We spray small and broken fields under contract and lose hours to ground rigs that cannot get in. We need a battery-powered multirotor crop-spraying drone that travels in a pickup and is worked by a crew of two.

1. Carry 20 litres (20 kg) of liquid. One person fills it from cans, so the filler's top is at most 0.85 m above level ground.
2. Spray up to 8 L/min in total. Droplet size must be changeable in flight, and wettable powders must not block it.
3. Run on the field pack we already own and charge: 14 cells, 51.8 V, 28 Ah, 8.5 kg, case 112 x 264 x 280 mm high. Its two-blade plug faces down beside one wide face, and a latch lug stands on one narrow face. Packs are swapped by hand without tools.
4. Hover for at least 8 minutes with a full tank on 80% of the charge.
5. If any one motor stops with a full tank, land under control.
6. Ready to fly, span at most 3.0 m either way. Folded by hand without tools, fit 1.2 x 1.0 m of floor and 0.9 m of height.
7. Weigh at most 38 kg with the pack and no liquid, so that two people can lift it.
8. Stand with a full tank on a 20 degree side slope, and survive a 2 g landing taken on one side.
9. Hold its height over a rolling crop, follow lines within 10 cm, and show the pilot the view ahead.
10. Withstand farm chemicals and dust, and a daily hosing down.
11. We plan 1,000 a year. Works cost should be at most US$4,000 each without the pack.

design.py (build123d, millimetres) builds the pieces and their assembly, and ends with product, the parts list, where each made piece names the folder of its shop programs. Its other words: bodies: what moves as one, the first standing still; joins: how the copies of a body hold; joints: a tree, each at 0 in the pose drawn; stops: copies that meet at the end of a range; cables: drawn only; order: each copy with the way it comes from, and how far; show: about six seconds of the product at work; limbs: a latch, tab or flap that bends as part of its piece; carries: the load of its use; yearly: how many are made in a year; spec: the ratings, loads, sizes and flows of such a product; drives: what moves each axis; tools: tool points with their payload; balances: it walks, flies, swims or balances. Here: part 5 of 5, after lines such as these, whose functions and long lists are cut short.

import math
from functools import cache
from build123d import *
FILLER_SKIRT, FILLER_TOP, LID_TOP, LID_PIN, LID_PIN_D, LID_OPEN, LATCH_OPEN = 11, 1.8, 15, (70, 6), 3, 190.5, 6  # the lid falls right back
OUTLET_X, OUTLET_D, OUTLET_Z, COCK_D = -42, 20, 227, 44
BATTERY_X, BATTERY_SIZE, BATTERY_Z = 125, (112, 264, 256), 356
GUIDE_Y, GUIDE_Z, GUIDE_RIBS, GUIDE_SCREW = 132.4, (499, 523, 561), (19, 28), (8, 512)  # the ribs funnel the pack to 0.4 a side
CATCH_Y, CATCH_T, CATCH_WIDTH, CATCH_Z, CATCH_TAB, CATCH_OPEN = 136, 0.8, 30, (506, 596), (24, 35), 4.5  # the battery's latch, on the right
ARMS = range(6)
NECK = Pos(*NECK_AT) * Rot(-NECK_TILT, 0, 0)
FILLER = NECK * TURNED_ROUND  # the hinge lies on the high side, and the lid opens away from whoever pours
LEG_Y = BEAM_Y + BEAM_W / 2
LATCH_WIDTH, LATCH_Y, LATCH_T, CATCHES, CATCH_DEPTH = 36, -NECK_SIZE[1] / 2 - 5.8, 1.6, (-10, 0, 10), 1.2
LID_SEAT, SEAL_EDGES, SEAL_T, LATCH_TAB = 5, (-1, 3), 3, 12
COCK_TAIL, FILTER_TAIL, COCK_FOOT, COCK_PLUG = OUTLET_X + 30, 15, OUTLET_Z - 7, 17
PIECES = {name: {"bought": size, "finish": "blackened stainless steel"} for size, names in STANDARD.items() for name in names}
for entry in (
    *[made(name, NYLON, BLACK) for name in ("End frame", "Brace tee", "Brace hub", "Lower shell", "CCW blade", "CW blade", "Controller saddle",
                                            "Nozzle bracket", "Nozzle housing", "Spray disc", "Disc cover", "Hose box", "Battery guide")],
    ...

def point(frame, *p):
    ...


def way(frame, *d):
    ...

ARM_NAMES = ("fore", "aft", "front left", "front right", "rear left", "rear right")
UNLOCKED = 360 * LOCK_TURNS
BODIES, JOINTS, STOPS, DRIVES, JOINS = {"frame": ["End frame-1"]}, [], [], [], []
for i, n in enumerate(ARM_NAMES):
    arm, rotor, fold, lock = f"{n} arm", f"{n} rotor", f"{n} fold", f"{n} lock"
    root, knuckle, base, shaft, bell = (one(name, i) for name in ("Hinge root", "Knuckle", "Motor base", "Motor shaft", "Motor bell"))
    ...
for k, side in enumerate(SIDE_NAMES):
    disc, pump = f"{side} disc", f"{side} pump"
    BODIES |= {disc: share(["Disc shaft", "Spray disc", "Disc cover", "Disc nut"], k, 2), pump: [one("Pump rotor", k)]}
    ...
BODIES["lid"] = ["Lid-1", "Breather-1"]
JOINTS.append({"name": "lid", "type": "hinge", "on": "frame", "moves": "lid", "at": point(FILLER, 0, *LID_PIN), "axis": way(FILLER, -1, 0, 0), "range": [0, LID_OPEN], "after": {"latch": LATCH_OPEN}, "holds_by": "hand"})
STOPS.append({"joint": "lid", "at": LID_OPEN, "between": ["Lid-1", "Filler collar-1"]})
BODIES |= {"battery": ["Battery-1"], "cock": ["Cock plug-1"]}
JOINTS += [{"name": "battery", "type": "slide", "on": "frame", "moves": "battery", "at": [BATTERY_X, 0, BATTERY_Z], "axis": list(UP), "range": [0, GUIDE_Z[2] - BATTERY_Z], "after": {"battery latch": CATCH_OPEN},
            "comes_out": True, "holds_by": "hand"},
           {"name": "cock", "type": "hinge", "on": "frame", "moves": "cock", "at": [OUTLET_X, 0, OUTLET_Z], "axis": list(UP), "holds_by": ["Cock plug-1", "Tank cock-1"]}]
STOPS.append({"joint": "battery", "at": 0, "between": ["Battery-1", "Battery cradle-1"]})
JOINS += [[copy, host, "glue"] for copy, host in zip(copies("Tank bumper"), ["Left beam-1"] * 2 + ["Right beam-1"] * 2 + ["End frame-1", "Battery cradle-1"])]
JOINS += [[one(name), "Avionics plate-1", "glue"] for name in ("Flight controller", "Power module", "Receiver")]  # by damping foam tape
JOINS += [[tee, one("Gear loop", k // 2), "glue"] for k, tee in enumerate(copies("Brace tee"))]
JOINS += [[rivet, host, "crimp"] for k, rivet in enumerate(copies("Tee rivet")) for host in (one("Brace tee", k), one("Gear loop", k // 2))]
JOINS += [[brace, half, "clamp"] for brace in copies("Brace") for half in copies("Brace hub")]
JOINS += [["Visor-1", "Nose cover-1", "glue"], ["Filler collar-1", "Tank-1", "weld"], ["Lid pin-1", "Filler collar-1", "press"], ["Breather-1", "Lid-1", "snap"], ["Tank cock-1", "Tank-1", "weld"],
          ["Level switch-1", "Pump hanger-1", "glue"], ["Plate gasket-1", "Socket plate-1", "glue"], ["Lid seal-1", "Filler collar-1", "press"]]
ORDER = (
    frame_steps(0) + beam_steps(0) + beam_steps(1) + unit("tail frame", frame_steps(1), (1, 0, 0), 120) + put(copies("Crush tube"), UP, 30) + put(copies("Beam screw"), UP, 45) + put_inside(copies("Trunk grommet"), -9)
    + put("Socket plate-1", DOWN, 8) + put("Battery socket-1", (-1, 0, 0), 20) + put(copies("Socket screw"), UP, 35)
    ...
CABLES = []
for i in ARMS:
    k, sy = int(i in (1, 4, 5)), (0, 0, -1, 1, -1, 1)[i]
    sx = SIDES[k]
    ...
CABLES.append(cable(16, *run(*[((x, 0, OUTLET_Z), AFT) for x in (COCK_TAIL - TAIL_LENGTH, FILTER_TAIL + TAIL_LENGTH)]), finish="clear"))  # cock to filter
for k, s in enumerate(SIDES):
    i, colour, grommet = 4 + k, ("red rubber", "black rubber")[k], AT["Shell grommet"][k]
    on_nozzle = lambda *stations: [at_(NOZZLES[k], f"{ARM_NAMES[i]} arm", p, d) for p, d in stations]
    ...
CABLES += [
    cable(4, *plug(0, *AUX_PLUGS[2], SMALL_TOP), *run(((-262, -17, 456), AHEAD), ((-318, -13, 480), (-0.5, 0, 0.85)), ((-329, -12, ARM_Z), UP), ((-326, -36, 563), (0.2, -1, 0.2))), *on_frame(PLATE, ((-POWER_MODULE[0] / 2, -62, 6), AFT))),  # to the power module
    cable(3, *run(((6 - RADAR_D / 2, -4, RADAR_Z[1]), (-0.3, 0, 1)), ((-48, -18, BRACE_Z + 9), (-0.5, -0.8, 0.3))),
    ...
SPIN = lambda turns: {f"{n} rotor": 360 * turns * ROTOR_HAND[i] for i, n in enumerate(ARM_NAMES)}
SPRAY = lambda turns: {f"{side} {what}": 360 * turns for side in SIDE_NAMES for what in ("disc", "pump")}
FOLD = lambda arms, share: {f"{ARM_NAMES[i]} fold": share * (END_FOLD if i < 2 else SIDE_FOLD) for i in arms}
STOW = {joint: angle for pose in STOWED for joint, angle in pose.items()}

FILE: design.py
product = {
    "name": "Six-rotor folding crop sprayer",
    "yearly": 1000,
    "pieces": PIECES,
    "bodies": BODIES,
    "joins": JOINS,
    "joints": JOINTS,
    "stops": STOPS,
    "limbs": [{"name": "latch", "of": "Lid-1", "box": [[-LATCH_WIDTH, LATCH_Y - LATCH_TAB - 2, -FILLER_SKIRT - 7], [LATCH_WIDTH, LATCH_Y + LATCH_T + 0.4, LID_SEAT - 0.5]],
               "at": point(FILLER, 0, LATCH_Y + LATCH_T / 2, LID_SEAT), "axis": way(FILLER, -1, 0, 0), "range": [0, LATCH_OPEN]},
              {"name": "battery latch", "of": "Battery latch-1", "box": [[-CATCH_WIDTH, GUIDE_Y, GUIDE_Z[1]], [CATCH_WIDTH, LEG_Y, CATCH_Z[1] + 2 * CATCH_TAB[0]]],
               "at": [BATTERY_X, CATCH_Y + CATCH_T / 2, GUIDE_Z[1]], "axis": [-1, 0, 0], "range": [0, CATCH_OPEN]}],
    "drives": DRIVES,
    "tools": [{"on": "Tank-1", "at": [-50, 0, 480], "payload_kg": 20}],  # the payload is the liquid, and this point its middle
    "balances": True,
    "cables": CABLES,
    "order": ORDER,
    "carries": [{"on": ["Tank-1"], "newtons": 200}],
    "show": [
        {"move": STOW | {f"{n} lock": UNLOCKED for n in ARM_NAMES}, "seconds": 0.7},
        {"move": FOLD(ARMS[:4], 1), "seconds": 0.7},
        {"move": FOLD(ARMS[4:], 1), "seconds": 0.7},
        {"move": FOLD(ARMS[4:], 0), "seconds": 0.6},
        {"move": FOLD(ARMS[:4], 0), "seconds": 0.6},
        {"move": dict.fromkeys(STOW, 0) | {f"{n} lock": 0 for n in ARM_NAMES}, "seconds": 0.7},
        {"move": SPIN(4) | SPRAY(4), "seconds": 2.5, "steady": True}],
    "spec": {"grams": 32000, "size": [None, None, 740], "volts": 51.8,
             "loads": [{"in": "Tank-1", "bar": 0.1}],  # its head of liquid at 2 g; the breather keeps the air above it within 20 mbar
             "flows": [{"of": "water", "bar": 0.1, "in": point(NECK, 0, 0, -10), "out": [COCK_TAIL - 3, 0, OUTLET_Z], "open": {"cock": 0}, "shut": {"cock": 90}, "bore": 8}]},
}
